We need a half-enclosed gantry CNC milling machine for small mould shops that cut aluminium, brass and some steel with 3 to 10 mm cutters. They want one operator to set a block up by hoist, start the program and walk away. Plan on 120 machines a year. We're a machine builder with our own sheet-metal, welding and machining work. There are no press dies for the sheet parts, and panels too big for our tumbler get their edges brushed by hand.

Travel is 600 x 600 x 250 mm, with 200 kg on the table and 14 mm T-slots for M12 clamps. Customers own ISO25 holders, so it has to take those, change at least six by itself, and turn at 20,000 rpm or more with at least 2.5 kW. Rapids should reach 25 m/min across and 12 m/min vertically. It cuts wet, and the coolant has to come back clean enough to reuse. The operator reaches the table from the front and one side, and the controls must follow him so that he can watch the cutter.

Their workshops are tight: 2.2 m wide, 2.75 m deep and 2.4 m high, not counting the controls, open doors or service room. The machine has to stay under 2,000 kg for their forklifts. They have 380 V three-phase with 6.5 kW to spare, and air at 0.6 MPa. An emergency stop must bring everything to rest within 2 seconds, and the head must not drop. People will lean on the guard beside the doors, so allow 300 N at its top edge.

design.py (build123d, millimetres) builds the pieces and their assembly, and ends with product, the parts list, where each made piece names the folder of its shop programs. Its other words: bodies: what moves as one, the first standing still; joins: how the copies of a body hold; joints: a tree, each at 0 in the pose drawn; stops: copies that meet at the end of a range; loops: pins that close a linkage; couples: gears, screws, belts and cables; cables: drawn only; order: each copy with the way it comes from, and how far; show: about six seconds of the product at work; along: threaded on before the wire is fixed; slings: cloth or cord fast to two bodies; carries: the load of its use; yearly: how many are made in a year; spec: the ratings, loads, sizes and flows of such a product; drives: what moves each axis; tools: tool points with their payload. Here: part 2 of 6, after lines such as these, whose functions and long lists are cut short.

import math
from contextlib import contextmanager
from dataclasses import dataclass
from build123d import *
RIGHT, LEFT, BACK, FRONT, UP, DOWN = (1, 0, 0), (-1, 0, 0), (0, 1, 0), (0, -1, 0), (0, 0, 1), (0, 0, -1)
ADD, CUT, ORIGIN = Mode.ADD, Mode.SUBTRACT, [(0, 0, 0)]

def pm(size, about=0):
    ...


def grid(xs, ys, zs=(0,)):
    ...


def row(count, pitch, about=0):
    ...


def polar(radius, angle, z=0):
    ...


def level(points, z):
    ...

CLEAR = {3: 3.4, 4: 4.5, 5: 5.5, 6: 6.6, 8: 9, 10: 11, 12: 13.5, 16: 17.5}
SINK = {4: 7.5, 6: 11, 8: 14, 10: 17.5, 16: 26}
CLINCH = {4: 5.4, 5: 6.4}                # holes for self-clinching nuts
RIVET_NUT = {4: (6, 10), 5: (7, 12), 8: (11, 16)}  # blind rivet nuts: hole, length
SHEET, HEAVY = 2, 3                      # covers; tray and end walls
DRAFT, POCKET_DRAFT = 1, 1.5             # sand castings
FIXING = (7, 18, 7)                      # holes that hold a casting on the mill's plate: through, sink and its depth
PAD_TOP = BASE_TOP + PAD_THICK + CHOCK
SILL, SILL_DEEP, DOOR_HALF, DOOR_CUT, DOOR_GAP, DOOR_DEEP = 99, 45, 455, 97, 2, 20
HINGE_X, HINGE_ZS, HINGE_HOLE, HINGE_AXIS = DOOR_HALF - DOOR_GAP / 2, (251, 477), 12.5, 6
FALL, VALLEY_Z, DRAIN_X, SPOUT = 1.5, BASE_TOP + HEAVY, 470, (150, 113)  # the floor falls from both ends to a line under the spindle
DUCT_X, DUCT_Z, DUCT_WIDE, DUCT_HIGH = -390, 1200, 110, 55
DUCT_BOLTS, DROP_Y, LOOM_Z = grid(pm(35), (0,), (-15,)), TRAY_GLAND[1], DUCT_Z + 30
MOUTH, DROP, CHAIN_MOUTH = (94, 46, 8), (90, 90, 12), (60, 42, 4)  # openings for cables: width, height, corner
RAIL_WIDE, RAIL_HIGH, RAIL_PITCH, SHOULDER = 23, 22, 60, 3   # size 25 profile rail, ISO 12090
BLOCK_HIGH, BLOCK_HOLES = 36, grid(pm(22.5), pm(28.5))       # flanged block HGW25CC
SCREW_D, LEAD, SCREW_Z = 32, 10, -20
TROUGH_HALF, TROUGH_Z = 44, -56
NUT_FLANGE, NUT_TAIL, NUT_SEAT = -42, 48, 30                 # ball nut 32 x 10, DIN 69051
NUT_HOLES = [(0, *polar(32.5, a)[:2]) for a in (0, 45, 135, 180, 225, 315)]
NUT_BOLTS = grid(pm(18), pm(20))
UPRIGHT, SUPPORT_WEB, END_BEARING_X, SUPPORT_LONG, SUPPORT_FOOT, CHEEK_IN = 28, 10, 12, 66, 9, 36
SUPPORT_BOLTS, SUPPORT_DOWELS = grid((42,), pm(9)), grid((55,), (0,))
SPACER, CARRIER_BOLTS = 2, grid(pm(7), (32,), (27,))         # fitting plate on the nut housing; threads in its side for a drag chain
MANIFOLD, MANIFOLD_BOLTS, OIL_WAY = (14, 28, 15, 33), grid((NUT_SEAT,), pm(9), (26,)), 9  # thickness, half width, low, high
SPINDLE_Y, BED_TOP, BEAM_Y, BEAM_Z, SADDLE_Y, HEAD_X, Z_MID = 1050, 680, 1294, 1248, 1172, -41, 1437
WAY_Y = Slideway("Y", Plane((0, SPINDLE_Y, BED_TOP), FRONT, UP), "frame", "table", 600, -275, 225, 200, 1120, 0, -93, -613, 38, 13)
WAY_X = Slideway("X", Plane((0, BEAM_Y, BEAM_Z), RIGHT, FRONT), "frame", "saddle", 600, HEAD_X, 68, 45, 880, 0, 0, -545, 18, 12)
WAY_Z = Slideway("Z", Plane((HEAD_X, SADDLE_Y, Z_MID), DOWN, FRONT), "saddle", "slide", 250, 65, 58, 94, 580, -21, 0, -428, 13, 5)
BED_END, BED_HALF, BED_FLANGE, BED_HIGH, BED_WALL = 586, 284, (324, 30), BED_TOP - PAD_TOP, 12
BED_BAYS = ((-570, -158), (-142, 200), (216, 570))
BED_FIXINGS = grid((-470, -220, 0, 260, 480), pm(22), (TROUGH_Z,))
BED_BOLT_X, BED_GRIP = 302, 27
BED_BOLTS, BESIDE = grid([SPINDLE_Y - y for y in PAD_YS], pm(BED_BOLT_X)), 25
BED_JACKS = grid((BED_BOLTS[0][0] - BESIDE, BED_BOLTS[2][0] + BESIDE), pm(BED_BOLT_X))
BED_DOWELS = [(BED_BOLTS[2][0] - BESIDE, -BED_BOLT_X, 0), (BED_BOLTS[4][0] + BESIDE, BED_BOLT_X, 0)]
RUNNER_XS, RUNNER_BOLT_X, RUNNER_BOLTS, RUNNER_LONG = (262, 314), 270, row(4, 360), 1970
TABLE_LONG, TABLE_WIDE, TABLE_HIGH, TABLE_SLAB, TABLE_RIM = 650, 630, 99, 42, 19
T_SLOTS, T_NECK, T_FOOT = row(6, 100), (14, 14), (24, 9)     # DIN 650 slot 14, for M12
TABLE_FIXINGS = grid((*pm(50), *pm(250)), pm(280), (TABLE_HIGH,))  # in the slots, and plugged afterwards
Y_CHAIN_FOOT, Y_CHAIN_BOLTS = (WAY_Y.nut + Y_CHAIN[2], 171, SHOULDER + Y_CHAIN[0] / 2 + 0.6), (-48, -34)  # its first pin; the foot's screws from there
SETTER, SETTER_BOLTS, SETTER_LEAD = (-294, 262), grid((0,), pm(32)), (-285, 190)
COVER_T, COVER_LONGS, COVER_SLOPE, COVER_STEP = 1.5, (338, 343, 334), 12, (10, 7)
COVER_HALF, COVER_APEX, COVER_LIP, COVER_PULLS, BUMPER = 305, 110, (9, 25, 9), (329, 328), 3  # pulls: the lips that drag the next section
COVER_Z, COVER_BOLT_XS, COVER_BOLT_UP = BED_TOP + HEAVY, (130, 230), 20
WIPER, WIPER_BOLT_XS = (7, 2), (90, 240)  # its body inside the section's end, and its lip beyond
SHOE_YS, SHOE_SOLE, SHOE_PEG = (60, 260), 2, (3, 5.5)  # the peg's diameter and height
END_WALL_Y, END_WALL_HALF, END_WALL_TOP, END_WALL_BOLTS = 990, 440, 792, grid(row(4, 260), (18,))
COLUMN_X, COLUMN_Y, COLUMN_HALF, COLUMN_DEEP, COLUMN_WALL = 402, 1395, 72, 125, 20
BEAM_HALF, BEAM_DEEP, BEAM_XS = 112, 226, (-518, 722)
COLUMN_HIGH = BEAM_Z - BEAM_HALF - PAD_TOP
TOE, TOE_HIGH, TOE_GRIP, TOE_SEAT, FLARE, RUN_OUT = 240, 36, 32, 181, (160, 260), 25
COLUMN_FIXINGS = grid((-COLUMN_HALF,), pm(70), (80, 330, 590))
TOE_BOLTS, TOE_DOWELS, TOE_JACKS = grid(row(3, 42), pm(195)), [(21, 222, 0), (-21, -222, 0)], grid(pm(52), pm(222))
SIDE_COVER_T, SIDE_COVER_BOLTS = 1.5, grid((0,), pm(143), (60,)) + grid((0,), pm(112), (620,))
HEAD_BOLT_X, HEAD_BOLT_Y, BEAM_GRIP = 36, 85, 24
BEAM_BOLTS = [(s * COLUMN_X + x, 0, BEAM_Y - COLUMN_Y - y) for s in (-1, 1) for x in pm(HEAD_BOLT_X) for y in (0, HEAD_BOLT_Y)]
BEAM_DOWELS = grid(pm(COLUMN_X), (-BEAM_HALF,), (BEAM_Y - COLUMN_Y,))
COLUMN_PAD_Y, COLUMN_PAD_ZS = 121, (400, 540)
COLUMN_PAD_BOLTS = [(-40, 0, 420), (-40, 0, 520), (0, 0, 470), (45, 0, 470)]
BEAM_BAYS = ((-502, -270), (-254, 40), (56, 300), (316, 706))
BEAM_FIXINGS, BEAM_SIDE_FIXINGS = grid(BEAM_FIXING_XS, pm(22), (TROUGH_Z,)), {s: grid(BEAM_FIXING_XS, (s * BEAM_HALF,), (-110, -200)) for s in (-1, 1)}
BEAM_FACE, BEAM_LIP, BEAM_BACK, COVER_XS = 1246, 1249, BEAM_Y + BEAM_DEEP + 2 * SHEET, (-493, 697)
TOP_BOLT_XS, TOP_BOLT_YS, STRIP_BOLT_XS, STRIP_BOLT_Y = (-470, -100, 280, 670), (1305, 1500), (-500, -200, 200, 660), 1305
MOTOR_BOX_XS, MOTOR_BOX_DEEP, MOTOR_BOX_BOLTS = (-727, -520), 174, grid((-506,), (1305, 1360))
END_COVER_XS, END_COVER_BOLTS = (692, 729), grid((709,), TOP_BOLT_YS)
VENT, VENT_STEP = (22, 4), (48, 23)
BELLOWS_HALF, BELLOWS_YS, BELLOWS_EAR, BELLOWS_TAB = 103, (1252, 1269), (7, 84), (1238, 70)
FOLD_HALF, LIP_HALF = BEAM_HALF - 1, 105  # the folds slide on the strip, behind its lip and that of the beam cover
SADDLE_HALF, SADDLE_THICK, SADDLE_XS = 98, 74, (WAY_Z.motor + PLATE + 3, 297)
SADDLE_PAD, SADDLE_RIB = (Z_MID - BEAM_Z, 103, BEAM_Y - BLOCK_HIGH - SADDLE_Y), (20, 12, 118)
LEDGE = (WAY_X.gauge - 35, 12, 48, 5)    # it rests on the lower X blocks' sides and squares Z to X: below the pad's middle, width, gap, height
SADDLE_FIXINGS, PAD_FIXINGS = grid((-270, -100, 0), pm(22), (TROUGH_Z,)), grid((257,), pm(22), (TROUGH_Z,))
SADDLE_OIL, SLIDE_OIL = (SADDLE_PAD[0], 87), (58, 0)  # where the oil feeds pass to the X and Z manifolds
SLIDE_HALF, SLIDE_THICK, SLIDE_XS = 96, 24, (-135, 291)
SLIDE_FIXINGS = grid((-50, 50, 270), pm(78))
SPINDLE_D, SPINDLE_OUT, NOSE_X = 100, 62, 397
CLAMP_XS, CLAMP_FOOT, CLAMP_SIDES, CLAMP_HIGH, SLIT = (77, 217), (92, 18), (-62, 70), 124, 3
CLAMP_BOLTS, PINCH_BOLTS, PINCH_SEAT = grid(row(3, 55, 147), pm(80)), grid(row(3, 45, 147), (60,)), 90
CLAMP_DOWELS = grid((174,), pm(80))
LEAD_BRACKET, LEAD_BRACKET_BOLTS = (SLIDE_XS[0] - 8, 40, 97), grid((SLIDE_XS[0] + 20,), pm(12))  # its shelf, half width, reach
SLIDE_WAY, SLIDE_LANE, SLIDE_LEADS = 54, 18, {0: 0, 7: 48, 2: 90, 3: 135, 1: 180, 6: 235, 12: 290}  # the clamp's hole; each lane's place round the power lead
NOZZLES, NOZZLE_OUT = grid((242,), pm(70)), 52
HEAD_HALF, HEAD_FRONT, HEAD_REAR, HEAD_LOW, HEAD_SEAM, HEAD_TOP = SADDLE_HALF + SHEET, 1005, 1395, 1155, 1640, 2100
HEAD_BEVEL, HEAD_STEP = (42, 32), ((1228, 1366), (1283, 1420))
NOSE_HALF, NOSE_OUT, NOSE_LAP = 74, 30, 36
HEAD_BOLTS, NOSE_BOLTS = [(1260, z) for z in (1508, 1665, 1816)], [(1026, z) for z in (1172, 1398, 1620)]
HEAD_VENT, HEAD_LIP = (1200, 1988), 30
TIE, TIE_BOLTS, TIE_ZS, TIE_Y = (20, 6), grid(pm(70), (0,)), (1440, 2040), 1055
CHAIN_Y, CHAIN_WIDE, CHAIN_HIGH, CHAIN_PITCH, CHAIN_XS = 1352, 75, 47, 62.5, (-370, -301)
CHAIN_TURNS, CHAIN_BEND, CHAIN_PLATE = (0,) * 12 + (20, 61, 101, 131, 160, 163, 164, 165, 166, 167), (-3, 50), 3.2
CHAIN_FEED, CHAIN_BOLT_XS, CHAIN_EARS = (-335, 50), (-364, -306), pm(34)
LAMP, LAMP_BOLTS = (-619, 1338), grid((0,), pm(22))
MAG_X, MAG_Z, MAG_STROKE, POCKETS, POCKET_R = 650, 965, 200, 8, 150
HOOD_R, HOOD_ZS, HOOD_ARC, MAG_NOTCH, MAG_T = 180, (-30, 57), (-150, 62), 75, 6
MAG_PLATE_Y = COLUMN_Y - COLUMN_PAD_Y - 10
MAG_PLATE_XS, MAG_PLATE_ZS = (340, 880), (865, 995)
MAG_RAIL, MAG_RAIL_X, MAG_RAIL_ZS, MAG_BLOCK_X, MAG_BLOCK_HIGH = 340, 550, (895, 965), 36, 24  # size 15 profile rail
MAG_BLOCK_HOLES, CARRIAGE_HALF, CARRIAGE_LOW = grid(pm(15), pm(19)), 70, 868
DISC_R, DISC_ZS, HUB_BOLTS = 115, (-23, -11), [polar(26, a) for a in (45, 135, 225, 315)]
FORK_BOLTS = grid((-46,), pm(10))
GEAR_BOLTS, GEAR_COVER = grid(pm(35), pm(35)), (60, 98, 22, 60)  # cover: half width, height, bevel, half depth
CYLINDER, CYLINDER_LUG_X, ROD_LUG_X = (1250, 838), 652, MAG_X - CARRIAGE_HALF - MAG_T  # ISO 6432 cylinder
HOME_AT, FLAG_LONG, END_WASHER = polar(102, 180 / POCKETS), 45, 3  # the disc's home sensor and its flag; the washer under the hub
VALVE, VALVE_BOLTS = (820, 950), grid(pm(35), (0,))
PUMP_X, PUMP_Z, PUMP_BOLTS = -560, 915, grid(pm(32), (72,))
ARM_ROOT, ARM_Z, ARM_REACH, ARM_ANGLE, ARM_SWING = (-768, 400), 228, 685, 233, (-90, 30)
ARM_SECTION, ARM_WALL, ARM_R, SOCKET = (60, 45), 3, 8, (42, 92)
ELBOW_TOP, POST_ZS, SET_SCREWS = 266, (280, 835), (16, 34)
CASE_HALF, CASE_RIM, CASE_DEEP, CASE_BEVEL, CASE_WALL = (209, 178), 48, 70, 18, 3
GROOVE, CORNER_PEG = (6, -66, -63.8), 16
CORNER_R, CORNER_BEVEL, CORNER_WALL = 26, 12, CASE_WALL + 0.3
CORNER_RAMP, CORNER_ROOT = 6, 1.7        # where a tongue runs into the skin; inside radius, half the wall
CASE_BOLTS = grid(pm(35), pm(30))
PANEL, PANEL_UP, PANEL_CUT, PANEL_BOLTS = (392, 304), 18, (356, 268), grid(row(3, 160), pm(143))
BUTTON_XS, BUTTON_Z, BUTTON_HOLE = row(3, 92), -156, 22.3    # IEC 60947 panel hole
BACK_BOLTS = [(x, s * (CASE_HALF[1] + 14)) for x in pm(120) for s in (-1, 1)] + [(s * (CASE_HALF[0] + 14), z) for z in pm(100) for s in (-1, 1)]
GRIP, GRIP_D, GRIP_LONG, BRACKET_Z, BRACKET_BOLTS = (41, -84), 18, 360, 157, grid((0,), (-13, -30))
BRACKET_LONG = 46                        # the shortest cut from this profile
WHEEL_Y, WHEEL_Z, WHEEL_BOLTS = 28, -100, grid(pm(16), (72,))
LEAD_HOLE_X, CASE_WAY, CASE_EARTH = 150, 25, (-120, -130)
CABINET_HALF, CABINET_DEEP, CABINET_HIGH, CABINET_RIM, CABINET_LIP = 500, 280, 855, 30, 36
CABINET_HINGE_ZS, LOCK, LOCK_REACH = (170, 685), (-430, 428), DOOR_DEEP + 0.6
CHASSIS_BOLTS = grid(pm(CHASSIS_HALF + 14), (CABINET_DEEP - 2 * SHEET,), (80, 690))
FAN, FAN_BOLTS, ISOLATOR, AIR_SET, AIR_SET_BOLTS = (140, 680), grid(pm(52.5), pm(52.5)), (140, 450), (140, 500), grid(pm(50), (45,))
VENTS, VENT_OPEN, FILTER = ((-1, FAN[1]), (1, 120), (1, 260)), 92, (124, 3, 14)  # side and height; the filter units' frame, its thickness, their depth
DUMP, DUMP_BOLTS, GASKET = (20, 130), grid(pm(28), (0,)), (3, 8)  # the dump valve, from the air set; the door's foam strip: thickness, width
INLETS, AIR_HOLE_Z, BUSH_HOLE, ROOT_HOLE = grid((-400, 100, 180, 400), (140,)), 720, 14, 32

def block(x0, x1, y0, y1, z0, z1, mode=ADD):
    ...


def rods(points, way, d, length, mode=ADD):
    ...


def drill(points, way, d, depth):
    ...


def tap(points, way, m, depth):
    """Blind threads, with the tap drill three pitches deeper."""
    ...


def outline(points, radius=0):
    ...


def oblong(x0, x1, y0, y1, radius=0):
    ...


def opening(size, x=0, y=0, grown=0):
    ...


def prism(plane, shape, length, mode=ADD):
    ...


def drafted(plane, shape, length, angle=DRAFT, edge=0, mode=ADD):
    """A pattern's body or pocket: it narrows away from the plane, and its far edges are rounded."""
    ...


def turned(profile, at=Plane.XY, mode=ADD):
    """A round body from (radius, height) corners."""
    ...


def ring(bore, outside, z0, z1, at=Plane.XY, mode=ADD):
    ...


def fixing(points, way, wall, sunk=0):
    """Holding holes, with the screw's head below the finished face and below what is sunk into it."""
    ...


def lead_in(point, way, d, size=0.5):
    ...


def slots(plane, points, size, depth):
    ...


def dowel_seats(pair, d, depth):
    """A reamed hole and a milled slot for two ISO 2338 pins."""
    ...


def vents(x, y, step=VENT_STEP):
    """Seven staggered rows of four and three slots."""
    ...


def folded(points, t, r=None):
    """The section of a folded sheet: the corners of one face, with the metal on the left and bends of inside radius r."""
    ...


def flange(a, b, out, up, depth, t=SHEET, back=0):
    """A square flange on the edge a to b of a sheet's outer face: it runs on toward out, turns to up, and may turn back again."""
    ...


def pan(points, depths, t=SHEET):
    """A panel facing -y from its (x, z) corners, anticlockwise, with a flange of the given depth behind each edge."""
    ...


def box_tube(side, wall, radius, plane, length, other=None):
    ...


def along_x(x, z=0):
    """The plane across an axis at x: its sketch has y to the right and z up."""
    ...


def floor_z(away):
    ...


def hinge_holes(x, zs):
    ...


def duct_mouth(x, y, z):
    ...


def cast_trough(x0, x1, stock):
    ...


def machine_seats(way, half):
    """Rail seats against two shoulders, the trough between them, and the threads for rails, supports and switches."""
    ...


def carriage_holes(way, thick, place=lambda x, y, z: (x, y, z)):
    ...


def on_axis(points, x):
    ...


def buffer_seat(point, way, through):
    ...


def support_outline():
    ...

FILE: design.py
def make_end_support():
    cheek_top = support_outline()[2][1]
    with BuildPart() as support:
        prism(along_x(0), outline(support_outline()), SUPPORT_LONG)
        block(UPRIGHT, SUPPORT_LONG, *pm(TROUGH_HALF), cheek_top, 20, CUT)
        prism(Plane.XY.offset(TROUGH_Z + SUPPORT_FOOT), oblong(UPRIGHT, SUPPORT_LONG + 20, *pm(CHEEK_IN), 9), -TROUGH_Z, CUT)
        buffer_seat((0, 0, SCREW_Z), RIGHT, UPRIGHT)
        drill([(SUPPORT_WEB, 0, SCREW_Z)], RIGHT, 52, UPRIGHT - SUPPORT_WEB)  # H7: the 6205 floats in it
        lead_in((UPRIGHT, 0, SCREW_Z), LEFT, 52)
        drill(level(SUPPORT_BOLTS, TROUGH_Z), UP, CLEAR[8], SUPPORT_FOOT)
        drill(level(SUPPORT_DOWELS, TROUGH_Z), UP, 10, SUPPORT_FOOT)  # reamed: the dowel takes the buffer's blow
    return support.part


NUT_BODY = (42, -52, 0, 32)  # half width, underside, shoulder, half width of the neck that passes between the blocks


def make_nut_housing():
    half, low, shoulder, neck = NUT_BODY
    with BuildPart() as housing:
        block(*pm(NUT_SEAT), *pm(half), low, shoulder)
        block(*pm(NUT_SEAT), *pm(neck), shoulder, BLOCK_HIGH - SPACER)
        drill([(-NUT_SEAT, 0, SCREW_Z)], RIGHT, 50, 2 * NUT_SEAT)  # H7
        lead_in((-NUT_SEAT, 0, SCREW_Z), RIGHT, 50)
        tap(on_axis(NUT_HOLES, -NUT_SEAT), RIGHT, 8, 15)
        tap(level(NUT_BOLTS, BLOCK_HIGH - SPACER), DOWN, 10, 18)
        tap(MANIFOLD_BOLTS, LEFT, 4, 8)
        tap(CARRIER_BOLTS, FRONT, 4, 11)
    return housing.part


def make_nut_spacer():
    with BuildPart() as spacer:  # ground to the gap that is measured on each axis, so that the nut runs on the screw's line
        prism(Plane.XY, oblong(*pm(NUT_SEAT), *pm(NUT_BODY[3] - 1), 2), SPACER)
        drill(NUT_BOLTS, UP, CLEAR[10], SPACER)
    return spacer.part


# ======== Castings. With stock, each is the pattern's shape
def bed_casting(stock=0):
    floor = Plane.XY.offset(-BED_HIGH - stock)
    with BuildPart() as bed:
        drafted(floor, oblong(*pm(BED_END), *pm(BED_HALF), 14), BED_HIGH + SHOULDER + 2 * stock)
        drafted(floor, oblong(*pm(BED_END - 16), *pm(BED_FLANGE[0]), 14), BED_FLANGE[1] + stock, edge=4)
        fillet([e for e in bed.edges().filter_by(Axis.X) if abs(e.center().Z - BED_FLANGE[1] + BED_HIGH) < 0.1 and abs(e.center().Y) < BED_HALF], 4)
        for x0, x1 in BED_BAYS:
            drafted(floor, oblong(x0, x1, *pm(TROUGH_HALF), 16), BED_HIGH + stock + TROUGH_Z - 18, POCKET_DRAFT, 6, CUT)
            for s in (-1, 1):
                drafted(floor, oblong(x0, x1, *sorted((s * (TROUGH_HALF + BED_WALL), s * (BED_HALF - BED_WALL))), 18), BED_HIGH + stock - 22, POCKET_DRAFT, 6, CUT)
        cast_trough(-BED_END, BED_END, stock)
    return bed.part


def make_bed():
    with BuildPart() as bed:
        add(bed_casting())
        machine_seats(WAY_Y, BED_HALF)
        fixing(BED_FIXINGS, DOWN, 20)
        drill(level(BED_BOLTS, -BED_HIGH), UP, CLEAR[16], BED_FLANGE[1])
        drill(level(BED_BOLTS, BED_GRIP - BED_HIGH), UP, SINK[16], 10)
        drill(level(BED_JACKS, -BED_HIGH), UP, 12, BED_FLANGE[1])
        drill(level(BED_DOWELS, -BED_HIGH), UP, 10, BED_FLANGE[1])  # reamed
        tap(grid(RUNNER_BOLTS, pm(RUNNER_BOLT_X)), DOWN, 5, 11)
        tap([(Y_CHAIN_FOOT[0] + x, Y_CHAIN_FOOT[1], SHOULDER) for x in Y_CHAIN_BOLTS], DOWN, 4, 10)
    return bed.part


def table_casting(stock=0):
    rim, slab = Plane.XY.offset(TABLE_RIM), Plane((0, 0, TABLE_HIGH - TABLE_SLAB + 1), RIGHT, DOWN)
    with BuildPart() as table:
        if stock:
            drafted(slab.offset(-TABLE_SLAB + 1 - stock), oblong(*pm(TABLE_LONG / 2 + stock + 1), *pm(TABLE_WIDE / 2 + stock + 1), 6), TABLE_HIGH - TABLE_RIM + stock)
        else:
            block(*pm(TABLE_LONG / 2), *pm(TABLE_WIDE / 2), TABLE_RIM, TABLE_HIGH)
        for x0, x1 in ((-303, -108), (-92, 92), (108, 303)):
            for y0, y1 in ((-297, -8), (8, 297)):
                drafted(rim, oblong(x0, x1, y0, y1, 16), TABLE_HIGH - TABLE_SLAB - TABLE_RIM, 2, 6, CUT)
        for x, y, _ in WAY_Y.blocks + [(WAY_Y.nut, 0, 0)]:
            drafted(slab, oblong(*pm(38, x), *pm(41, y), 8), TABLE_HIGH - TABLE_SLAB + 1 + stock, 2)
        roots = table.edges().filter_by_position(Axis.Z, *pm(0.01, TABLE_HIGH - TABLE_SLAB))
        fillet([e for e in roots if any(abs(e.center().X - x) < 40 and abs(e.center().Y - y) < 43 for x, y, _ in WAY_Y.blocks)], 5)
    return table.part


def cover_corners(step, low, inset=0):
    """A way cover's section as (across, up): its outer face, or a line that far inside it."""
    slope = math.radians(COVER_SLOPE)
    half, apex = COVER_HALF - step * COVER_STEP[0] - inset, COVER_APEX - step * COVER_STEP[1] - inset / math.cos(slope)
    eaves = apex - half * math.tan(slope)
    return [(half, low), (half, eaves), (0, apex), (-half, eaves), (-half, low)]


def on_roof(step, x, y=0):
    """The plane that lies on a way cover's roof at x."""
    slope, apex = math.radians(COVER_SLOPE), cover_corners(step, 0)[2][1]
    return Plane((x, y, apex - abs(x) * math.tan(slope)), BACK, (math.copysign(math.sin(slope), x), 0, math.cos(slope)))


def cover_bolts(step):
    """Screws above the roof at a way cover's fixed end, as (across, up)."""
    points = [on_roof(step, s * x).offset(COVER_BOLT_UP).origin for x in COVER_BOLT_XS for s in (-1, 1)]
    return [(p.X, p.Z) for p in points]


def make_table():
    with BuildPart() as table:
        add(table_casting())
        for x in T_SLOTS:
            block(*pm(T_NECK[0] / 2, x), *pm(TABLE_WIDE), TABLE_HIGH - T_NECK[1], TABLE_HIGH, CUT)
            block(*pm(T_FOOT[0] / 2, x), *pm(TABLE_WIDE), TABLE_HIGH - T_NECK[1] - T_FOOT[1], TABLE_HIGH - T_NECK[1], CUT)
        carriage_holes(WAY_Y, TABLE_HIGH)
        fixing(TABLE_FIXINGS, DOWN, TABLE_SLAB + 2, T_NECK[1] + T_FOOT[1])
        drill([(*SETTER_LEAD, TABLE_HIGH)], DOWN, BUSH_HOLE, TABLE_SLAB + 2)
        tap([(SETTER[0] + x, SETTER[1] + y, TABLE_HIGH) for x, y, _ in SETTER_BOLTS], DOWN, 5, 12)
        for s in (-1, 1):
            tap([(s * TABLE_LONG / 2, y, z + HEAVY - BLOCK_HIGH) for y, z in cover_bolts(0)], (-s, 0, 0), 5, 11)
    return table.part


def column_casting(stock=0):
    parting, top, (foot, knee) = Plane((COLUMN_HALF, 0, 0), FRONT, LEFT), COLUMN_HIGH + stock + bool(stock) * 2, FLARE
    side = [(TOE, -stock - 2 * bool(stock)), (TOE, TOE_HIGH), (foot, TOE_HIGH), (COLUMN_DEEP, knee), (COLUMN_DEEP, top)]
    if not stock:  # both ends are milled square
        side = [(TOE, -8), *side[1:-1], (COLUMN_DEEP, top + 8)]
    inside = COLUMN_DEEP - COLUMN_WALL
    with BuildPart() as column:
        drafted(parting, outline(side + [(-y, z) for y, z in side[::-1]], 5), 2 * COLUMN_HALF)
        for corners in ([(foot - 24, 28), (inside, knee - 8), (-inside, knee - 8), (24 - foot, 28)],
                        [(inside, knee + 8), (inside, COLUMN_HIGH - 32), (-inside, COLUMN_HIGH - 32), (-inside, knee + 8)]):
            drafted(parting, outline(corners, 16), 2 * COLUMN_HALF - COLUMN_WALL, POCKET_DRAFT, 6, CUT)
        if not stock:
            block(*pm(TOE), *pm(2 * TOE), 0, COLUMN_HIGH, Mode.INTERSECT)
    return column.part


def make_column():
    with BuildPart() as column:
        add(column_casting())
        for s in (-1, 1):
            prism(along_x(-TOE), oblong(*sorted((s * (TOE_SEAT - RUN_OUT), s * 2 * TOE)), TOE_GRIP, TOE_GRIP + 2 * RUN_OUT + 1, RUN_OUT), 2 * TOE, CUT)
        prism(along_x(-TOE), oblong(-TOE, -COLUMN_PAD_Y, COLUMN_PAD_ZS[0] - RUN_OUT, COLUMN_PAD_ZS[1] + RUN_OUT, RUN_OUT), 2 * TOE, CUT)
        drill(COLUMN_FIXINGS, RIGHT, FIXING[0], COLUMN_WALL + 1)
        drill(TOE_BOLTS, UP, CLEAR[16], TOE_GRIP)
        drill(TOE_JACKS, UP, 12, TOE_GRIP)
        drill(TOE_DOWELS, UP, 10, TOE_GRIP)  # reamed
        drill([(0, 0, COLUMN_HIGH)], DOWN, 10, 42)  # reamed, for the beam's dowel
        for s in (-1, 1):
            tap([(s * COLUMN_HALF, y, z) for _, y, z in SIDE_COVER_BOLTS], (-s, 0, 0), 5, 11)
        drill(grid(pm(HEAD_BOLT_X), row(3, HEAD_BOLT_Y), (COLUMN_HIGH,)), DOWN, 16, 42)  # one casting serves both sides
        drill([(x, -COLUMN_PAD_Y, z) for x, _, z in COLUMN_PAD_BOLTS], BACK, 8, 26)
    return column.part


def make_column_cover():
    foot, knee = FLARE
    side = [(foot - 5, 10), (foot - 5, TOE_HIGH), (COLUMN_DEEP - 5, knee), (COLUMN_DEEP - 5, COLUMN_HIGH - 4)]
    with BuildPart() as cover:
        prism(along_x(0), outline(side + [(-y, z) for y, z in side[::-1]], 3), SIDE_COVER_T)
        drill(SIDE_COVER_BOLTS, RIGHT, CLEAR[6], SIDE_COVER_T)  # wide for M5, as the column's sides are as cast
    return cover.part


def beam_casting(stock=0):
    back, deep = Plane.XY.offset(-BEAM_DEEP), BEAM_DEEP + TROUGH_Z - 20
    with BuildPart() as beam:
        drafted(back, oblong(*BEAM_XS, *pm(BEAM_HALF + 4 + 0.45 * stock), 3), BEAM_DEEP + SHOULDER + stock)
        for x0, x1 in BEAM_BAYS:
            drafted(back, oblong(x0, x1, -86, 96, 16), deep, POCKET_DRAFT, 4, CUT)
            for ys in ((58, 88), (-78, -54)):  # behind the rail seats
                drafted(back.offset(deep - 6), oblong(x0 + 10, x1 - 10, *ys, 10), 58, POCKET_DRAFT, 5, CUT)
        cast_trough(*BEAM_XS, stock)
        if not stock:
            block(-800, 800, *pm(BEAM_HALF), -BEAM_DEEP, SHOULDER, Mode.INTERSECT)
    return beam.part


TOP_BOLTS = grid(TOP_BOLT_XS, TOP_BOLT_YS)
CHAIN_BOLTS = [(x, y, 0) for x, y in zip(CHAIN_BOLT_XS, pm(22, CHAIN_Y))]


def make_beam():
    with BuildPart() as beam:
        add(beam_casting())
        machine_seats(WAY_X, BEAM_HALF)
        fixing(BEAM_FIXINGS, DOWN, 22)
        for s, points in BEAM_SIDE_FIXINGS.items():
            fixing(points, (0, -s, 0), 34)
        drill([(x, -BEAM_HALF, z) for x, _, z in BEAM_BOLTS], BACK, CLEAR[16], 40)
        drill([(x, BEAM_GRIP - BEAM_HALF, z) for x, _, z in BEAM_BOLTS], BACK, SINK[16], 2 * BEAM_HALF)  # seat, and the key's way in
        drill(BEAM_DOWELS, BACK, 10, 40)  # reamed
        tap([(x, BEAM_HALF, BEAM_Y - y) for x, y, _ in TOP_BOLTS + MOTOR_BOX_BOLTS + END_COVER_BOLTS + CHAIN_BOLTS], FRONT, 5, 10)
        tap([(x, -BEAM_HALF, BEAM_Y - STRIP_BOLT_Y) for x in STRIP_BOLT_XS], BACK, 5, 10)
        drill([(CHAIN_FEED[0], BEAM_HALF, BEAM_Y - CHAIN_Y)], FRONT, CHAIN_FEED[1], 52)
    return beam.part


def saddle_casting(stock=0):
    (mid, half, thick), (wide, end, deep) = SADDLE_PAD, SADDLE_RIB
    back, side = Plane.XY.offset(-SADDLE_THICK), SADDLE_HALF + 2 + max(stock - 1, 0)
    rear = Plane(back.origin, RIGHT, DOWN)
    with BuildPart() as saddle:
        drafted(back, oblong(*SADDLE_XS, *pm(side), 1.5), SADDLE_THICK + SHOULDER + stock)
        drafted(rear, oblong(*pm(half, mid), *pm(side), 1.5), thick - SADDLE_THICK + (stock and stock + LEDGE[3]))
        for s in (-1, 1):
            drafted(rear, oblong(SADDLE_XS[0], end, *sorted((s * (SADDLE_HALF - wide), s * side)), 1.5), deep - SADDLE_THICK)
        cast_trough(*SADDLE_XS, stock)
        if not stock:
            block(-800, 800, *pm(SADDLE_HALF), -200, SHOULDER, Mode.INTERSECT)
    return saddle.part


def make_saddle():
    (mid, _, thick), (below, wide, gap, high) = SADDLE_PAD, LEDGE
    with BuildPart() as saddle:
        add(saddle_casting())
        for s in (-1, 1):
            block(mid + below - wide, mid + below, s * gap, s * SADDLE_HALF, -thick - high, -thick)
        machine_seats(WAY_Z, SADDLE_HALF)
        fixing(SADDLE_FIXINGS + PAD_FIXINGS, DOWN, thick)
        fixing(level(PAD_FIXINGS, -thick), UP, FIXING[2])
        carriage_holes(WAY_X, thick + SHOULDER, lambda x, y, z: (mid - y, x, z - thick))
        drill([(*SADDLE_OIL, 0)], DOWN, OIL_WAY, thick)
        for s in (-1, 1):
            tap([(Z_MID - z, s * SADDLE_HALF, SADDLE_Y - y) for y, z in HEAD_BOLTS], (0, -s, 0), 5, 10)
            tap([(mid + z, s * SADDLE_HALF, SADDLE_Y - BELLOWS_TAB[0]) for z in pm(BELLOWS_TAB[1])], (0, -s, 0), 4, 8)
    return saddle.part


def slide_casting(stock=0):
    face = Plane((0, 0, SLIDE_THICK + stock), RIGHT, DOWN)
    with BuildPart() as slide:
        drafted(face, oblong(*SLIDE_XS, *pm(SLIDE_HALF), 4), SLIDE_THICK + 2 * stock)
        drafted(Plane.XY.offset(-stock), oblong(140, SLIDE_XS[1] - 16, *pm(52), 14), 8 + stock, 3, 4, CUT)
    return slide.part


def make_slide():
    with BuildPart() as slide:
        add(slide_casting())
        carriage_holes(WAY_Z, SLIDE_THICK)
        fixing(SLIDE_FIXINGS, UP, SLIDE_THICK)
        fixing(level(SLIDE_FIXINGS, SLIDE_THICK), DOWN, SLIDE_THICK)
        drill(CLAMP_BOLTS, UP, 8, SLIDE_THICK)
        drill(CLAMP_DOWELS, UP, 6, SLIDE_THICK)  # reamed
        tap(level(LEAD_BRACKET_BOLTS, SLIDE_THICK), DOWN, 5, 11)
        drill(NOZZLES, UP, 10, SLIDE_THICK)
        drill([(*SLIDE_OIL, 0)], UP, OIL_WAY, SLIDE_THICK)
    return slide.part


def make_lead_bracket():
    shelf, half, reach = LEAD_BRACKET
    with BuildPart() as bracket:
        prism(Plane.XZ.offset(-half), folded([(shelf, reach), (shelf, 0), (LEAD_BRACKET_BOLTS[0][0] + 12, 0)], SHEET), 2 * half)
        drill(LEAD_BRACKET_BOLTS, UP, CLEAR[5], SHEET)
        drill([(shelf, 0, SPINDLE_OUT)], RIGHT, SLIDE_WAY, SHEET)
    return bracket.part


def clamp_outline():
    (foot, thick), (left, right) = CLAMP_FOOT, CLAMP_SIDES
    return [(-foot, 0), (foot, 0), (foot, thick), (right, thick), (right, CLAMP_HIGH - 2), (right - 2, CLAMP_HIGH),
            (left + 36, CLAMP_HIGH), (left, CLAMP_HIGH - 36), (left, thick), (-foot, thick)]


def make_spindle_clamp():
    x0, x1 = CLAMP_XS
    with BuildPart() as clamp:
        prism(along_x(x0), outline(clamp_outline(), 1.5), x1 - x0)
        drill([(x0, 0, SPINDLE_OUT)], RIGHT, SPINDLE_D, x1 - x0)  # H7
        lead_in((x0, 0, SPINDLE_OUT), RIGHT, SPINDLE_D)
        drill(CLAMP_BOLTS, UP, CLEAR[8], CLAMP_FOOT[1])
        dowel_seats(CLAMP_DOWELS, 6, CLAMP_FOOT[1])
        drill(level(PINCH_BOLTS, CLAMP_HIGH), DOWN, SINK[8], CLAMP_HIGH - PINCH_SEAT)
        drill(level(PINCH_BOLTS, PINCH_SEAT), DOWN, CLEAR[8], PINCH_SEAT - SPINDLE_OUT)
        tap(level(PINCH_BOLTS, SPINDLE_OUT), DOWN, 8, 19)
        block(x0, x1, 0, CLAMP_FOOT[0], *pm(SLIT / 2, SPINDLE_OUT), CUT)
    return clamp.part


# ======== Way covers: y runs away from the table
def wiper_bolts(step):
    return [on_roof(step, s * x, COVER_LONGS[step] - WIPER[0] / 2) for x in WIPER_BOLT_XS for s in (-1, 1)]


def shoes(step):
    """Section 0 hangs on the table, and has shoes at its far end only."""
    return grid(pm(cover_corners(step, 0, COVER_T / 2)[0][0]), SHOE_YS[1 - step:])


def way_cover(step):
    """Section 0 is screwed to the table by its head, 1 is pushed and dragged by its lips, 2 is bolted to the end wall."""
    t, (low, high, lip), long = COVER_T, COVER_LIP, COVER_LONGS[step]
    corners = cover_corners(step, SHOE_SOLE * (step < 2))
    half, y0, y1 = corners[0][0], 2 * t if step else t, long - 2 * t * (step == 2)
    prism(Plane.XZ.offset(-y1), folded(corners, t), y1 - y0)
    for s in (-1, 1):
        if step:
            flange((s * (half - t), y0, low), (s * (half - t), y0, high), FRONT, (s, 0, 0), lip, t)
        if step < 2:
            edge = COVER_PULLS[step] - t
            block(s * (half - 5), s * (half + 1), edge, long, -1, high + 2, CUT)
            flange((s * half, edge, low), (s * half, edge, high), BACK, (-s, 0, 0), lip, t)
        else:
            a, b = (on_roof(step, s * x, y1).offset(-t) for x in (COVER_BOLT_XS[0] - 15, COVER_BOLT_XS[1] + 25))
            flange(a.origin, b.origin, BACK, a.z_dir, COVER_BOLT_UP + 10, t)
    if step < 2:
        drill([(x - t, y, SHOE_PEG[1]) for x, y, _ in shoes(step)], RIGHT, SHOE_PEG[0] + 0.2, 2 * t)
        for at in wiper_bolts(step):
            drill([at.origin], -at.z_dir, CLEAR[3], t)
    else:
        drill([(x, long - t, z) for x, z in cover_bolts(step)], BACK, CLEAR[5], t)


def make_cover_head():
    with BuildPart() as plate:  # it closes section 0 against the table's end, and pushes section 1
        prism(Plane.XZ, outline(cover_corners(0, 2 * SHOE_SOLE, -COVER_BOLT_UP - 9)), -COVER_T)
        block(*pm(COVER_HALF), 0, COVER_T, 0, BLOCK_HIGH + TABLE_HIGH - HEAVY - 6, Mode.INTERSECT)
        prism(Plane.XZ, outline(cover_corners(0, -10, 14), 3), -COVER_T, CUT)
        drill([(x, 0, z) for x, z in cover_bolts(0)], BACK, CLEAR[6], COVER_T)  # wide for M5, so that the section settles on its shoes
    return plate.part


def make_wiper(step):
    (body, nose), end, t = WIPER, Plane.XZ.offset(-COVER_LONGS[step]), COVER_T
    with BuildPart() as wiper:  # its lip is drawn 0.3 into the next section, on which it presses
        for inset, long, lip in ((t, body, -0.45), (0, -nose, 0.3)):
            prism(end, outline(cover_corners(step, 0, inset), 2 * t - inset), long)
            prism(end, outline(cover_corners(step + 1, 0, lip), 2 * t - lip), long, CUT)
        prism(end.offset(-nose), oblong(*pm(COVER_HALF + 1), -1, COVER_LIP[0]), body + nose, CUT)
        for at in wiper_bolts(step):
            drill([at.origin], -at.z_dir, 3, 8)
    return wiper.part


def make_slide_shoe():
    (peg, up), half = SHOE_PEG, COVER_T / 2
    with BuildPart() as shoe:
        block(*pm(3 * half), *pm(12), 0, up + 2)
        block(*pm(half), *pm(12), SHOE_SOLE, 2 * up, CUT)
        for s in (-1, 1):
            rods([(s * half, 0, up)], (-s, 0, 0), peg, 0.4)
    return shoe.part


def make_table_cover():
    with BuildPart() as cover:
        way_cover(0)
    return cover.part


def make_middle_cover():
    with BuildPart() as cover:
        way_cover(1)
    return cover.part


def make_end_cover():
    with BuildPart() as cover:
        way_cover(2)
    return cover.part


def make_cover_runner():
    with BuildPart() as runner:
        prism(Plane.XZ.offset(-RUNNER_LONG / 2), folded([(RUNNER_XS[1], -30), (RUNNER_XS[1], HEAVY), (RUNNER_XS[0], HEAVY)], HEAVY, 4), RUNNER_LONG)
        drill(grid((RUNNER_BOLT_X,), RUNNER_BOLTS), UP, CLEAR[5], HEAVY)
    return runner.part


END_WALL_LOW, END_WALL_FOOT = floor_z(END_WALL_Y), Rot(-FALL, 0, 0)


def make_end_wall():
    toe, high = 32, END_WALL_TOP - END_WALL_LOW
    with BuildPart() as wall:  # its foot follows the floor's fall
        prism(along_x(-END_WALL_HALF), folded([(toe, HEAVY - toe * math.tan(math.radians(FALL))), (0, HEAVY), (0, high), (-30, high)], HEAVY), 2 * END_WALL_HALF)
        for point in END_WALL_BOLTS:  # wide, so that the wall can be set to the table
            ring(0, 7.5, -1, HEAVY + 1, Plane(END_WALL_FOOT * Pos(point)), CUT)
        drill([(x, 0, z + COVER_Z - END_WALL_LOW) for x, z in cover_bolts(2)], FRONT, 5, HEAVY)  # for flush studs
    return wall.part


# ======== Beam covers: z = 0 is the beam's middle
BEAM_COVER_NUTS = [(DUCT_X + x, BEAM_BACK, DUCT_Z - BEAM_Z + z) for x, _, z in DUCT_BOLTS]


def make_beam_cover():
    top, rear = BEAM_HALF + SHEET, BEAM_BACK
    with BuildPart() as cover:
        prism(along_x(COVER_XS[0]), folded([(rear, -BEAM_HALF), (rear, top), (BEAM_LIP, top), (BEAM_LIP, LIP_HALF)], SHEET), COVER_XS[1] - COVER_XS[0] - 6)
        drill(level(TOP_BOLTS + CHAIN_BOLTS, top), DOWN, CLEAR[5], SHEET)
        drill([(CHAIN_FEED[0], CHAIN_Y, top)], DOWN, CHAIN_FEED[1], SHEET)
        duct_mouth(DUCT_X, rear - SHEET, LOOM_Z - BEAM_Z)
        drill(BEAM_COVER_NUTS, FRONT, CLINCH[5], SHEET)
    return cover.part

def make_beam_strip():
    low = -BEAM_HALF - SHEET
    with BuildPart() as strip:
        prism(along_x(BEAM_XS[0]), folded([(BEAM_LIP, -LIP_HALF), (BEAM_LIP, low), (STRIP_BOLT_Y + 15, low)], SHEET), END_COVER_XS[0] - BEAM_XS[0] - 1)
        for x in pm(COLUMN_X):
            block(*pm(COLUMN_HALF + 3, x), COLUMN_Y - COLUMN_DEEP - 3, COLUMN_Y, low, -BEAM_HALF, CUT)
        drill(grid(STRIP_BOLT_XS, (STRIP_BOLT_Y,), (low,)), UP, CLEAR[5], SHEET)
    return strip.part


def make_motor_cover():
    (x0, x1), top = MOTOR_BOX_XS, BEAM_HALF + SHEET
    with BuildPart() as cover:  # y = 0 is its face
        pan([(x0, -BEAM_HALF), (x1, -BEAM_HALF), (x1, top), (x0, top)], [20, 0, MOTOR_BOX_DEEP, MOTOR_BOX_DEEP])
        block(x1, COVER_XS[0] - 1, 12, MOTOR_BOX_DEEP, BEAM_HALF, top)
        slots(Plane.XZ, vents((x0 + x1) / 2 - 3, 3), VENT, -SHEET)
        drill(grid((x1 - BELLOWS_EAR[0],), (0,), pm(BELLOWS_EAR[1])), BACK, CLEAR[4], SHEET)
        drill([(x, y - BEAM_FACE, top) for x, y, _ in MOTOR_BOX_BOLTS], DOWN, CLEAR[5], SHEET)
        drill([(LAMP[0] + x, LAMP[1] + y - BEAM_FACE, top) for x, y, _ in LAMP_BOLTS], DOWN, CLINCH[4], SHEET)
        drill([(LAMP[0], LAMP[1] - BEAM_FACE, top)], DOWN, 9, SHEET)
    return cover.part


def make_motor_cover_back():
    with BuildPart() as back:
        prism(Plane.XZ, oblong(MOTOR_BOX_XS[0] + SHEET, MOTOR_BOX_XS[1], *pm(BEAM_HALF), 2), SHEET)
    return back.part


def make_beam_end():
    (x0, x1), top, deep = END_COVER_XS, BEAM_HALF + SHEET, BEAM_BACK - BEAM_FACE
    with BuildPart() as cover:  # y = 0 is its face
        edge = top - 2 * SHEET
        block(x1 - SHEET, x1, 2 * SHEET, deep - 2 * SHEET, -top, edge)
        flange((x1, 2 * SHEET, -top), (x1, 2 * SHEET, edge - 0.5), FRONT, LEFT, x1 - x0)
        flange((x1, deep - 2 * SHEET, -top), (x1, deep - 2 * SHEET, edge - 0.5), BACK, LEFT, x1 - x0)
        flange((x1, 2 * SHEET + 0.5, edge), (x1, deep - 2 * SHEET - 0.5, edge), UP, LEFT, x1 - x0)
        drill(grid((x0 + BELLOWS_EAR[0],), (0,), pm(BELLOWS_EAR[1])), BACK, CLEAR[4], SHEET)
        drill([(x, y - BEAM_FACE, top) for x, y, _ in END_COVER_BOLTS], DOWN, CLEAR[5], SHEET)
    return cover.part


# ======== Head cover: x = 0 is the spindle's axis
def chain_pins():
    pins = [(CHAIN_XS[1], BEAM_Z + BEAM_HALF + SHEET + CHAIN_HIGH / 2)]
    for angle in CHAIN_TURNS:
        x, z, _ = polar(CHAIN_PITCH, angle)
        pins.append((pins[-1][0] + x, pins[-1][1] + z))
    return pins


CHAIN_END, CHAIN_TOP = chain_pins()[-1]
CHAIN_NUTS = [(0, CHAIN_Y, CHAIN_TOP + z) for z in CHAIN_EARS]


def head_side():
    (dy, dz), (low, high) = HEAD_BEVEL, HEAD_STEP
    corners = [(HEAD_FRONT, HEAD_LOW), (low[0], HEAD_LOW), low, high, (HEAD_REAR, high[1]), (HEAD_REAR, HEAD_TOP - dz), (HEAD_REAR - dy, HEAD_TOP), (HEAD_FRONT, HEAD_TOP)]
    prism(along_x(0), outline(corners, 2 * SHEET), SHEET)
    slots(along_x(0), vents(*HEAD_VENT, (62, 24)), (30, 5), SHEET)
    drill([(0, y, z) for y, z in HEAD_BOLTS], RIGHT, CLEAR[5], SHEET)
    drill([(0, y, z) for y, z in NOSE_BOLTS], RIGHT, CLEAR[4], SHEET)


def make_left_head_side():
    with BuildPart() as side:
        head_side()
    return side.part


def make_right_head_side():
    with BuildPart() as side:
        head_side()
        prism(along_x(0), opening(CHAIN_MOUTH, CHAIN_Y, CHAIN_TOP), SHEET, CUT)
        drill(CHAIN_NUTS, RIGHT, CLINCH[5], SHEET)
    return side.part


def make_head_front():
    with BuildPart() as front:
        prism(along_x(-SADDLE_HALF), folded([(HEAD_FRONT + HEAD_LIP, HEAD_TOP), (HEAD_FRONT, HEAD_TOP), (HEAD_FRONT, HEAD_SEAM)], SHEET), 2 * SADDLE_HALF)
    return front.part


TIES = [Plane((0, HEAD_REAR - SHEET, z), RIGHT, BACK) for z in TIE_ZS] + [Plane((0, TIE_Y, HEAD_TOP - SHEET))]


def make_head_tie():
    with BuildPart() as tie:
        block(*pm(SADDLE_HALF), *pm(TIE[0] / 2), -TIE[1], 0)
        drill(TIE_BOLTS, DOWN, 5, TIE[1])
    return tie.part


def make_head_back():
    (dy, dz), half = HEAD_BEVEL, SADDLE_HALF - 0.5
    with BuildPart() as back:  # it comes off for the Z motor and the cables
        corners = [(HEAD_REAR, HEAD_STEP[1][1]), (HEAD_REAR, HEAD_TOP - dz), (HEAD_REAR - dy, HEAD_TOP), (HEAD_FRONT + HEAD_LIP + 1, HEAD_TOP)]
        prism(along_x(-half), folded(corners, SHEET), 2 * half)
        for tie in TIES:
            drill([tie.from_local_coords(p) for p in TIE_BOLTS], tie.z_dir, CLEAR[6], SHEET)
    return back.part


def nose_outline():
    side = [(SADDLE_HALF, HEAD_FRONT + NOSE_LAP), (SADDLE_HALF, HEAD_FRONT), (NOSE_HALF, HEAD_FRONT - NOSE_OUT)]
    return [(-x, y) for x, y in side] + side[::-1]


def make_head_nose():
    with BuildPart() as nose:
        prism(Plane.XY.offset(HEAD_LOW), folded(nose_outline(), SHEET), HEAD_SEAM - SHEET - 0.5 - HEAD_LOW)
        for s in (-1, 1):
            drill([(s * SADDLE_HALF, y, z) for y, z in NOSE_BOLTS], (-s, 0, 0), CLINCH[4], SHEET)
    return nose.part


def make_nose_lid():
    with BuildPart() as lid:
        prism(Plane.XY, outline(nose_outline()[1:-1], 1), SHEET)
    return lid.part


# ======== Tool magazine
MAG_BACK = MAG_PLATE_Y - MAG_BLOCK_HIGH - SPINDLE_Y
MAG_DECK = HOOD_ZS[1] + MAG_T
MAG_BLOCKS = grid(pm(MAG_BLOCK_X), (0,), MAG_RAIL_ZS)
MAG_BLOCK_BOLTS = [(x + a, 0, z + b - MAG_Z) for x, _, z in MAG_BLOCKS for a, b, _ in MAG_BLOCK_HOLES]
MAG_RAIL_BOLTS = grid(row(6, RAIL_PITCH, MAG_RAIL_X), (0,), MAG_RAIL_ZS)
MAG_PLATE_BOLTS = [(COLUMN_X + x, 0, PAD_TOP + z) for x, _, z in COLUMN_PAD_BOLTS]
PUMP_PLATE_BOLTS = [(-x, 0, z) for x, _, z in MAG_PLATE_BOLTS]


def make_magazine_plate():
    with BuildPart() as plate:
        prism(Plane.XZ, oblong(*MAG_PLATE_XS, *MAG_PLATE_ZS, 5), -10)
        drill(MAG_PLATE_BOLTS, BACK, CLEAR[8], 10)
        drill(MAG_RAIL_BOLTS, BACK, 4, 10)
        drill([(VALVE[0] + x, 0, VALVE[1]) for x, _, _ in VALVE_BOLTS], BACK, 4, 10)
    return plate.part


def make_cylinder_lug():
    (y, z), back, low = CYLINDER, MAG_PLATE_Y + 10, MAG_PLATE_ZS[0]
    with BuildPart() as lug:  # its leg is welded up the plate's back
        prism(along_x(0), outline([(y - 22, z - 22), (back + 24, z - 22), (back + 24, low + 45), (back, low + 45), (back, low), (y - 22, low)]), MAG_T)
        drill([(0, y, z)], RIGHT, BUTTON_HOLE, MAG_T)
    return lug.part


def make_rod_lug():
    (y, z), back, low = CYLINDER, SPINDLE_Y + MAG_BACK, CARRIAGE_LOW
    with BuildPart() as lug:  # its leg is welded up the carriage's edge
        prism(along_x(0), outline([(back - 20, z - 16), (y + 12, z - 16), (y + 12, low + 12), (back + 4, low + 12), (back + 4, low + 45), (back - 20, low + 45)], 1), MAG_T)
        drill([(0, y, z)], RIGHT, CLEAR[10], MAG_T)
    return lug.part


def make_magazine_carriage():
    bend = MAG_BACK - MAG_T - 8
    with BuildPart() as carriage:
        rods([(0, 0, HOOD_ZS[1])], UP, 2 * HOOD_R, MAG_T)
        block(*pm(HOOD_R), bend - 20, HOOD_R, 0, 100, CUT)
        drill([(-POCKET_R, 0, 0)], UP, 2 * MAG_NOTCH, 100)  # the spindle comes down here
        prism(along_x(-CARRIAGE_HALF), folded([(MAG_BACK, CARRIAGE_LOW - MAG_Z), (MAG_BACK, MAG_DECK), (bend - 30, MAG_DECK)], MAG_T, 8), 2 * CARRIAGE_HALF)
        drill([(x, MAG_BACK, z) for x, _, z in MAG_BLOCK_BOLTS], FRONT, CLEAR[5], MAG_T)
        drill([(0, 0, MAG_DECK)], DOWN, 44, MAG_T)
        drill(level(GEAR_BOLTS, MAG_DECK), DOWN, CLEAR[6], MAG_T)
        drill(level(gear_cover_bolts(), MAG_DECK), DOWN, 4, MAG_T)
        drill(level([HOME_AT], MAG_DECK), DOWN, 12.5, MAG_T)
    return carriage.part


def make_carriage_rib():
    back, front, near = MAG_BACK, MAG_BACK - 32, GEAR_COVER[3] + 4
    with BuildPart() as rib:  # it is welded up the leg's edge and over the deck
        prism(along_x(0), outline([(back - 16, -48), (back, -48), (back, MAG_DECK + 38), (front, MAG_DECK + 38), (near, MAG_DECK + 6), (near, MAG_DECK), (front, MAG_DECK), (front, 0)], 2), MAG_T)
    return rib.part


def gear_cover_bolts():
    return grid(pm(GEAR_COVER[0] + 11), pm(45))


def make_magazine_hood():
    with BuildPart() as hood:
        section = Plane((0, 0, 0), polar(1, HOOD_ARC[0]), polar(1, HOOD_ARC[0] - 90)) * oblong(HOOD_R - SHEET, HOOD_R, *HOOD_ZS)
        revolve(section, Axis.Z, HOOD_ARC[1] - HOOD_ARC[0])
    return hood.part


def gear_cover_outline():
    half, high, bevel, _ = GEAR_COVER
    side = [(half, 0), (half, high - bevel), (half - bevel, high)]
    return side + [(-x, z) for x, z in side[::-1]]


def make_gear_cover():
    half, _, _, deep = GEAR_COVER
    with BuildPart() as cover:
        corners = [(half + 20, SHEET), (half, SHEET), *gear_cover_outline()[1:-1], (-half, SHEET), (-half - 20, SHEET)]
        prism(Plane.XZ.offset(-deep), folded(corners, SHEET), 2 * deep)
        drill(gear_cover_bolts(), UP, CLEAR[4], SHEET)
    return cover.part


def make_gear_cover_face():
    with BuildPart() as face:
        prism(Plane.XZ, outline(gear_cover_outline(), 2), SHEET)
        prism(Plane.XZ, oblong(-18, 18, 8, 52, 3), SHEET, CUT)  # opening for the gear's oil plug
    return face.part


HUB = (35, 20, 12, 48, 15, 4)  # flange radius, boss radius, flange thickness, height, spigot radius and length


def make_magazine_hub():
    flange_r, boss, thick, high, spigot, long = HUB
    with BuildPart() as hub:
        turned([(10.5, -long), (spigot - 0.52, -long), (spigot - 0.02, 0.5 - long), (spigot - 0.02, 0), (flange_r, 0), (flange_r, thick), (boss, thick),
                (boss, high - 0.5), (boss - 0.5, high), (10.5, high), (10, high - 0.5), (10, 0.5 - long)])
        block(0, 12.8, *pm(3), -long, high, CUT)  # keyway 6, DIN 6885
        drill(HUB_BOLTS, UP, 6, thick)
        drill([(0, boss, 30)], FRONT, 6, boss)
    return hub.part


POCKET_PLACES = [Rot(0, 0, 180 + 360 * k / POCKETS) * Pos(POCKET_R, 0) for k in range(POCKETS)]


def make_magazine_disc():
    thick = DISC_ZS[1] - DISC_ZS[0]
    with BuildPart() as disc:
        rods([(0, 0, 0)], UP, 2 * DISC_R, thick)
        drill([(0, 0, 0)], UP, 2 * HUB[4], thick)
        lead_in((0, 0, thick), DOWN, 2 * HUB[4])
        drill(HUB_BOLTS, UP, CLEAR[6], thick)
        drill([(at * Pos(p)).position for at in POCKET_PLACES for p in FORK_BOLTS], UP, 5, thick)
        drill([polar(70, 360 * (k + 0.5) / POCKETS) for k in range(POCKETS)], UP, 34, thick)
        drill([HOME_AT], UP, 10, thick)  # reamed, for the flag
    return disc.part


PUMP_NUTS = [(PUMP_X + x, 0, PUMP_Z + z) for x, z, _ in PUMP_BOLTS]


def make_pump_plate():
    with BuildPart() as plate:
        prism(Plane.XZ, oblong(PUMP_X - 50, -MAG_PLATE_XS[0], MAG_PLATE_ZS[0], MAG_PLATE_ZS[1] + 3, 5), -HEAVY)
        drill(PUMP_PLATE_BOLTS, BACK, CLEAR[8], HEAVY)
        drill(PUMP_NUTS, BACK, CLINCH[5], HEAVY)
    return plate.part


# ======== Pendant: the case faces -y. A profile runs along x, with z outward from the case's inside
def rim_outline():
    rim, deep, bevel, (sunk, y0, y1) = CASE_RIM, CASE_DEEP, CASE_BEVEL, GROOVE
    return [(-deep, 0), (y0, 0), (y0, sunk), (y1, sunk), (y1, 0), (deep, 0), (deep, rim - bevel), (deep - bevel, rim), (bevel - deep, rim), (-deep, rim - bevel)]


def rim_chamber():
    w, rim, deep, bevel = CASE_WALL, CASE_RIM, CASE_DEEP, CASE_BEVEL + 1.2
    return [(w - deep, GROOVE[0] + w), (GROOVE[2] + w, GROOVE[0] + w), (GROOVE[2] + w, w), (deep - w, w), (deep - w, rim - bevel), (deep - bevel, rim - w), (bevel - deep, rim - w), (w - deep, rim - bevel)]


def rim(half, back_bolts):
    prism(along_x(-half), outline(rim_outline(), 0.5), 2 * half)
    prism(along_x(-half), outline(rim_chamber(), 0.5), 2 * half, CUT)
    drill(grid(back_bolts, (CASE_DEEP,), (14,)), FRONT, RIVET_NUT[4][0], CASE_WALL)


def make_top_rim():
    with BuildPart() as profile:
        rim(CASE_HALF[0], pm(BACK_BOLTS[0][0]))
    return profile.part


def make_bottom_rim():
    with BuildPart() as profile:
        rim(CASE_HALF[0], pm(BACK_BOLTS[0][0]))
        drill(CASE_BOLTS, UP, 13, CASE_WALL)
        drill(level(CASE_BOLTS, CASE_RIM), DOWN, CLEAR[6], CASE_WALL)
        drill([(0, 0, 0)], UP, CASE_WAY, CASE_RIM)
        drill([(-LEAD_HOLE_X, 0, 0)], UP, BUSH_HOLE, CASE_RIM)
    return profile.part


def side_rim():
    rim(CASE_HALF[1], pm(BACK_BOLTS[-1][1]))
    drill([(x, y, CASE_RIM) for x in pm(BRACKET_Z) for _, y, _ in BRACKET_BOLTS], DOWN, RIVET_NUT[4][0], CASE_WALL)


def make_left_rim():
    with BuildPart() as profile:
        side_rim()
    return profile.part


def make_right_rim():
    with BuildPart() as profile:
        side_rim()
        drill([(-WHEEL_Z - z, WHEEL_Y + y, CASE_RIM) for y, z, _ in WHEEL_BOLTS], DOWN, RIVET_NUT[4][0], CASE_WALL)
    return profile.part


def corner_body(inset=0, back=0):
    """The corner's outside, or a face that lies inset under it and runs on back toward both rims."""
    with BuildPart() as body:
        block(-back, CASE_RIM - inset, *pm(CASE_DEEP - inset), -back, CASE_RIM - inset)
        fillet(body.edges().filter_by(Axis.Y).sort_by(Axis((0, 0, 0), (1, 0, 1)))[-1], CORNER_R - inset)
        chamfer([e for e in body.edges() if abs(e.center().Y) > CASE_DEEP - inset - 1 and min(e.center().X, e.center().Z) > 1 - back], CORNER_BEVEL - 0.6 * inset)
    return body.part


def corner_wedge(y, root, tip):
    """A wall across the corner whose faces have draft along the diagonal, on which the mould opens."""
    diagonal = Plane((0, 0, 0), BACK, (1, 0, -1))
    with BuildPart() as wedge:
        prism(diagonal.offset(-100), outline([(y - tip / 2, -20), (y + tip / 2, -20), (y + root / 2, 60), (y - root / 2, 60)]), 200)
    return wedge.part


def make_case_corner():
    wall, deep, skin = CORNER_WALL, 2 * CASE_DEEP, CASE_RIM - CORNER_WALL
    inside, ribbed = corner_body(wall, CORNER_PEG), corner_wedge(0, 80, 78.4)
    tongue = [(skin - wall, -CORNER_PEG), (skin - wall, 0), (skin, CORNER_RAMP), (CASE_RIM, CORNER_RAMP)]
    with BuildPart() as between:
        prism(Plane.XZ.offset(-CASE_DEEP), outline([(-CORNER_PEG, -CORNER_PEG), *tongue, (CASE_RIM, CASE_RIM), *[(z, x) for x, z in tongue[::-1]]]), deep)
        add(inside, mode=Mode.INTERSECT)
        fillet([e for e in between.edges().filter_by(Axis.Y) if -1 < min(e.center().X, e.center().Z) < CORNER_RAMP + 1], wall)
    with BuildPart() as pockets:  # between the ribs and at both ends, rounded at every root
        add((inside & corner_wedge(0, deep - 2 * wall - 1.6, deep - 2 * wall)) - ribbed)
        for y in pm(19.2):
            add(between.part & corner_wedge(y, 35, 36.6))
        fillet([e for e in pockets.edges().filter_by(Axis.Y, reverse=True) if min(e.center().X, e.center().Z) > 1 - CORNER_PEG], CORNER_ROOT)
    with BuildPart() as corner:
        add(inside & ribbed)  # a tongue on three ribs for each rim
        block(-CORNER_PEG, 0, *pm(CASE_DEEP), -CORNER_PEG, wall, CUT)
        block(-CORNER_PEG, wall, *pm(CASE_DEEP), -CORNER_PEG, 0, CUT)
        add(corner_body() & corner_wedge(0, deep, deep - 1.6))
        add(pockets.part, mode=CUT)
    return corner.part


def make_case_front():
    (x, z), lap = CASE_HALF, GROOVE[0] - 0.5
    with BuildPart() as plate:
        prism(Plane.XY, oblong(*pm(x + lap), *pm(z - 0.5)), SHEET)
        prism(Plane.XY, oblong(*pm(x - 0.5), *pm(z + lap)), SHEET)
        prism(Plane.XY, oblong(*pm(PANEL_CUT[0] / 2), *pm(PANEL_CUT[1] / 2, PANEL_UP), 3), SHEET, CUT)
        drill([(a, b + PANEL_UP, 0) for a, b, _ in PANEL_BOLTS], UP, CLEAR[4], SHEET)
        drill(grid(BUTTON_XS, (BUTTON_Z,)), UP, BUTTON_HOLE, SHEET)
    return plate.part


def make_case_back():
    with BuildPart() as plate:
        prism(Plane.XZ, oblong(*pm(CASE_HALF[0] + 24), *pm(CASE_HALF[1] + 24), 10), -SHEET)
        drill([(x, 0, z) for x, z in BACK_BOLTS], BACK, CLEAR[4], SHEET)
        drill([(CASE_EARTH[0], 0, CASE_EARTH[1])], BACK, CLEAR[6], SHEET)
    return plate.part


def bracket_section():
    with BuildSketch() as section:
        Polygon((0, -6), (0, -50), (GRIP[0] - 6, GRIP[1] - 4), (GRIP[0] + 2, GRIP[1] + 6), (5, -40), (5, -6), align=None)
        with Locations(GRIP):
            Circle(GRIP_D / 2 + 4)
            Circle(GRIP_D / 2 + 0.1, mode=CUT)
    return section.sketch


def make_grip_bracket():
    with BuildPart() as bracket:
        prism(Plane.XY.offset(-BRACKET_LONG / 2), bracket_section(), BRACKET_LONG)
        drill(BRACKET_BOLTS, RIGHT, CLEAR[4], 5)
        drill([(GRIP[0] + GRIP_D, GRIP[1], 0)], LEFT, 4, GRIP_D)
    return bracket.part


def make_grip_tube():
    with BuildPart() as tube:
        ring(GRIP_D - 4, GRIP_D, *pm(GRIP_LONG / 2))
    return tube.part


def make_arm_tube():
    with BuildPart() as tube:
        box_tube(ARM_SECTION[1], ARM_WALL, ARM_R, along_x(0), ARM_REACH - 2 * SOCKET[0], ARM_SECTION[0])
    return tube.part


def make_post_tube():
    with BuildPart() as tube:
        box_tube(ARM_SECTION[0], ARM_WALL, ARM_R, Plane.XY, POST_ZS[1] - POST_ZS[0], ARM_SECTION[1])
    return tube.part


# ======== Cabinet: its door faces -y
def cabinet_side(s):
    """A side wall's outer face, seen from outside."""
    return Plane((s * CABINET_HALF, 0, 0), (0, s, 0), (s, 0, 0))


CABINET_DOOR, CABINET_CATCH, LEAF_ZS = CABINET_HALF - CABINET_RIM, LOCK[0] + 30, (CABINET_RIM + DOOR_GAP, CABINET_HIGH - CABINET_RIM - DOOR_GAP)
JAMB_NUTS, LEAF_NUTS = (hinge_holes(CABINET_DOOR - 1 + x, CABINET_HINGE_ZS) for x in (HINGE_HOLE, -HINGE_HOLE))
SHELL_NUTS = [(x, CABINET_DEEP - SHEET, z) for x, _, z in CHASSIS_BOLTS]
AIR_SET_NUTS = [(CABINET_HALF, AIR_SET[0] + y, AIR_SET[1] + z) for y, z, _ in AIR_SET_BOLTS]
SIDE_NUTS = [(CABINET_HALF, FAN[0] + y, high + z) for _, high in VENTS[1:] for y, z, _ in FAN_BOLTS] + \
    [(CABINET_HALF, AIR_SET[0] + DUMP[0] + y, AIR_SET[1] + DUMP[1]) for y, _, _ in DUMP_BOLTS]
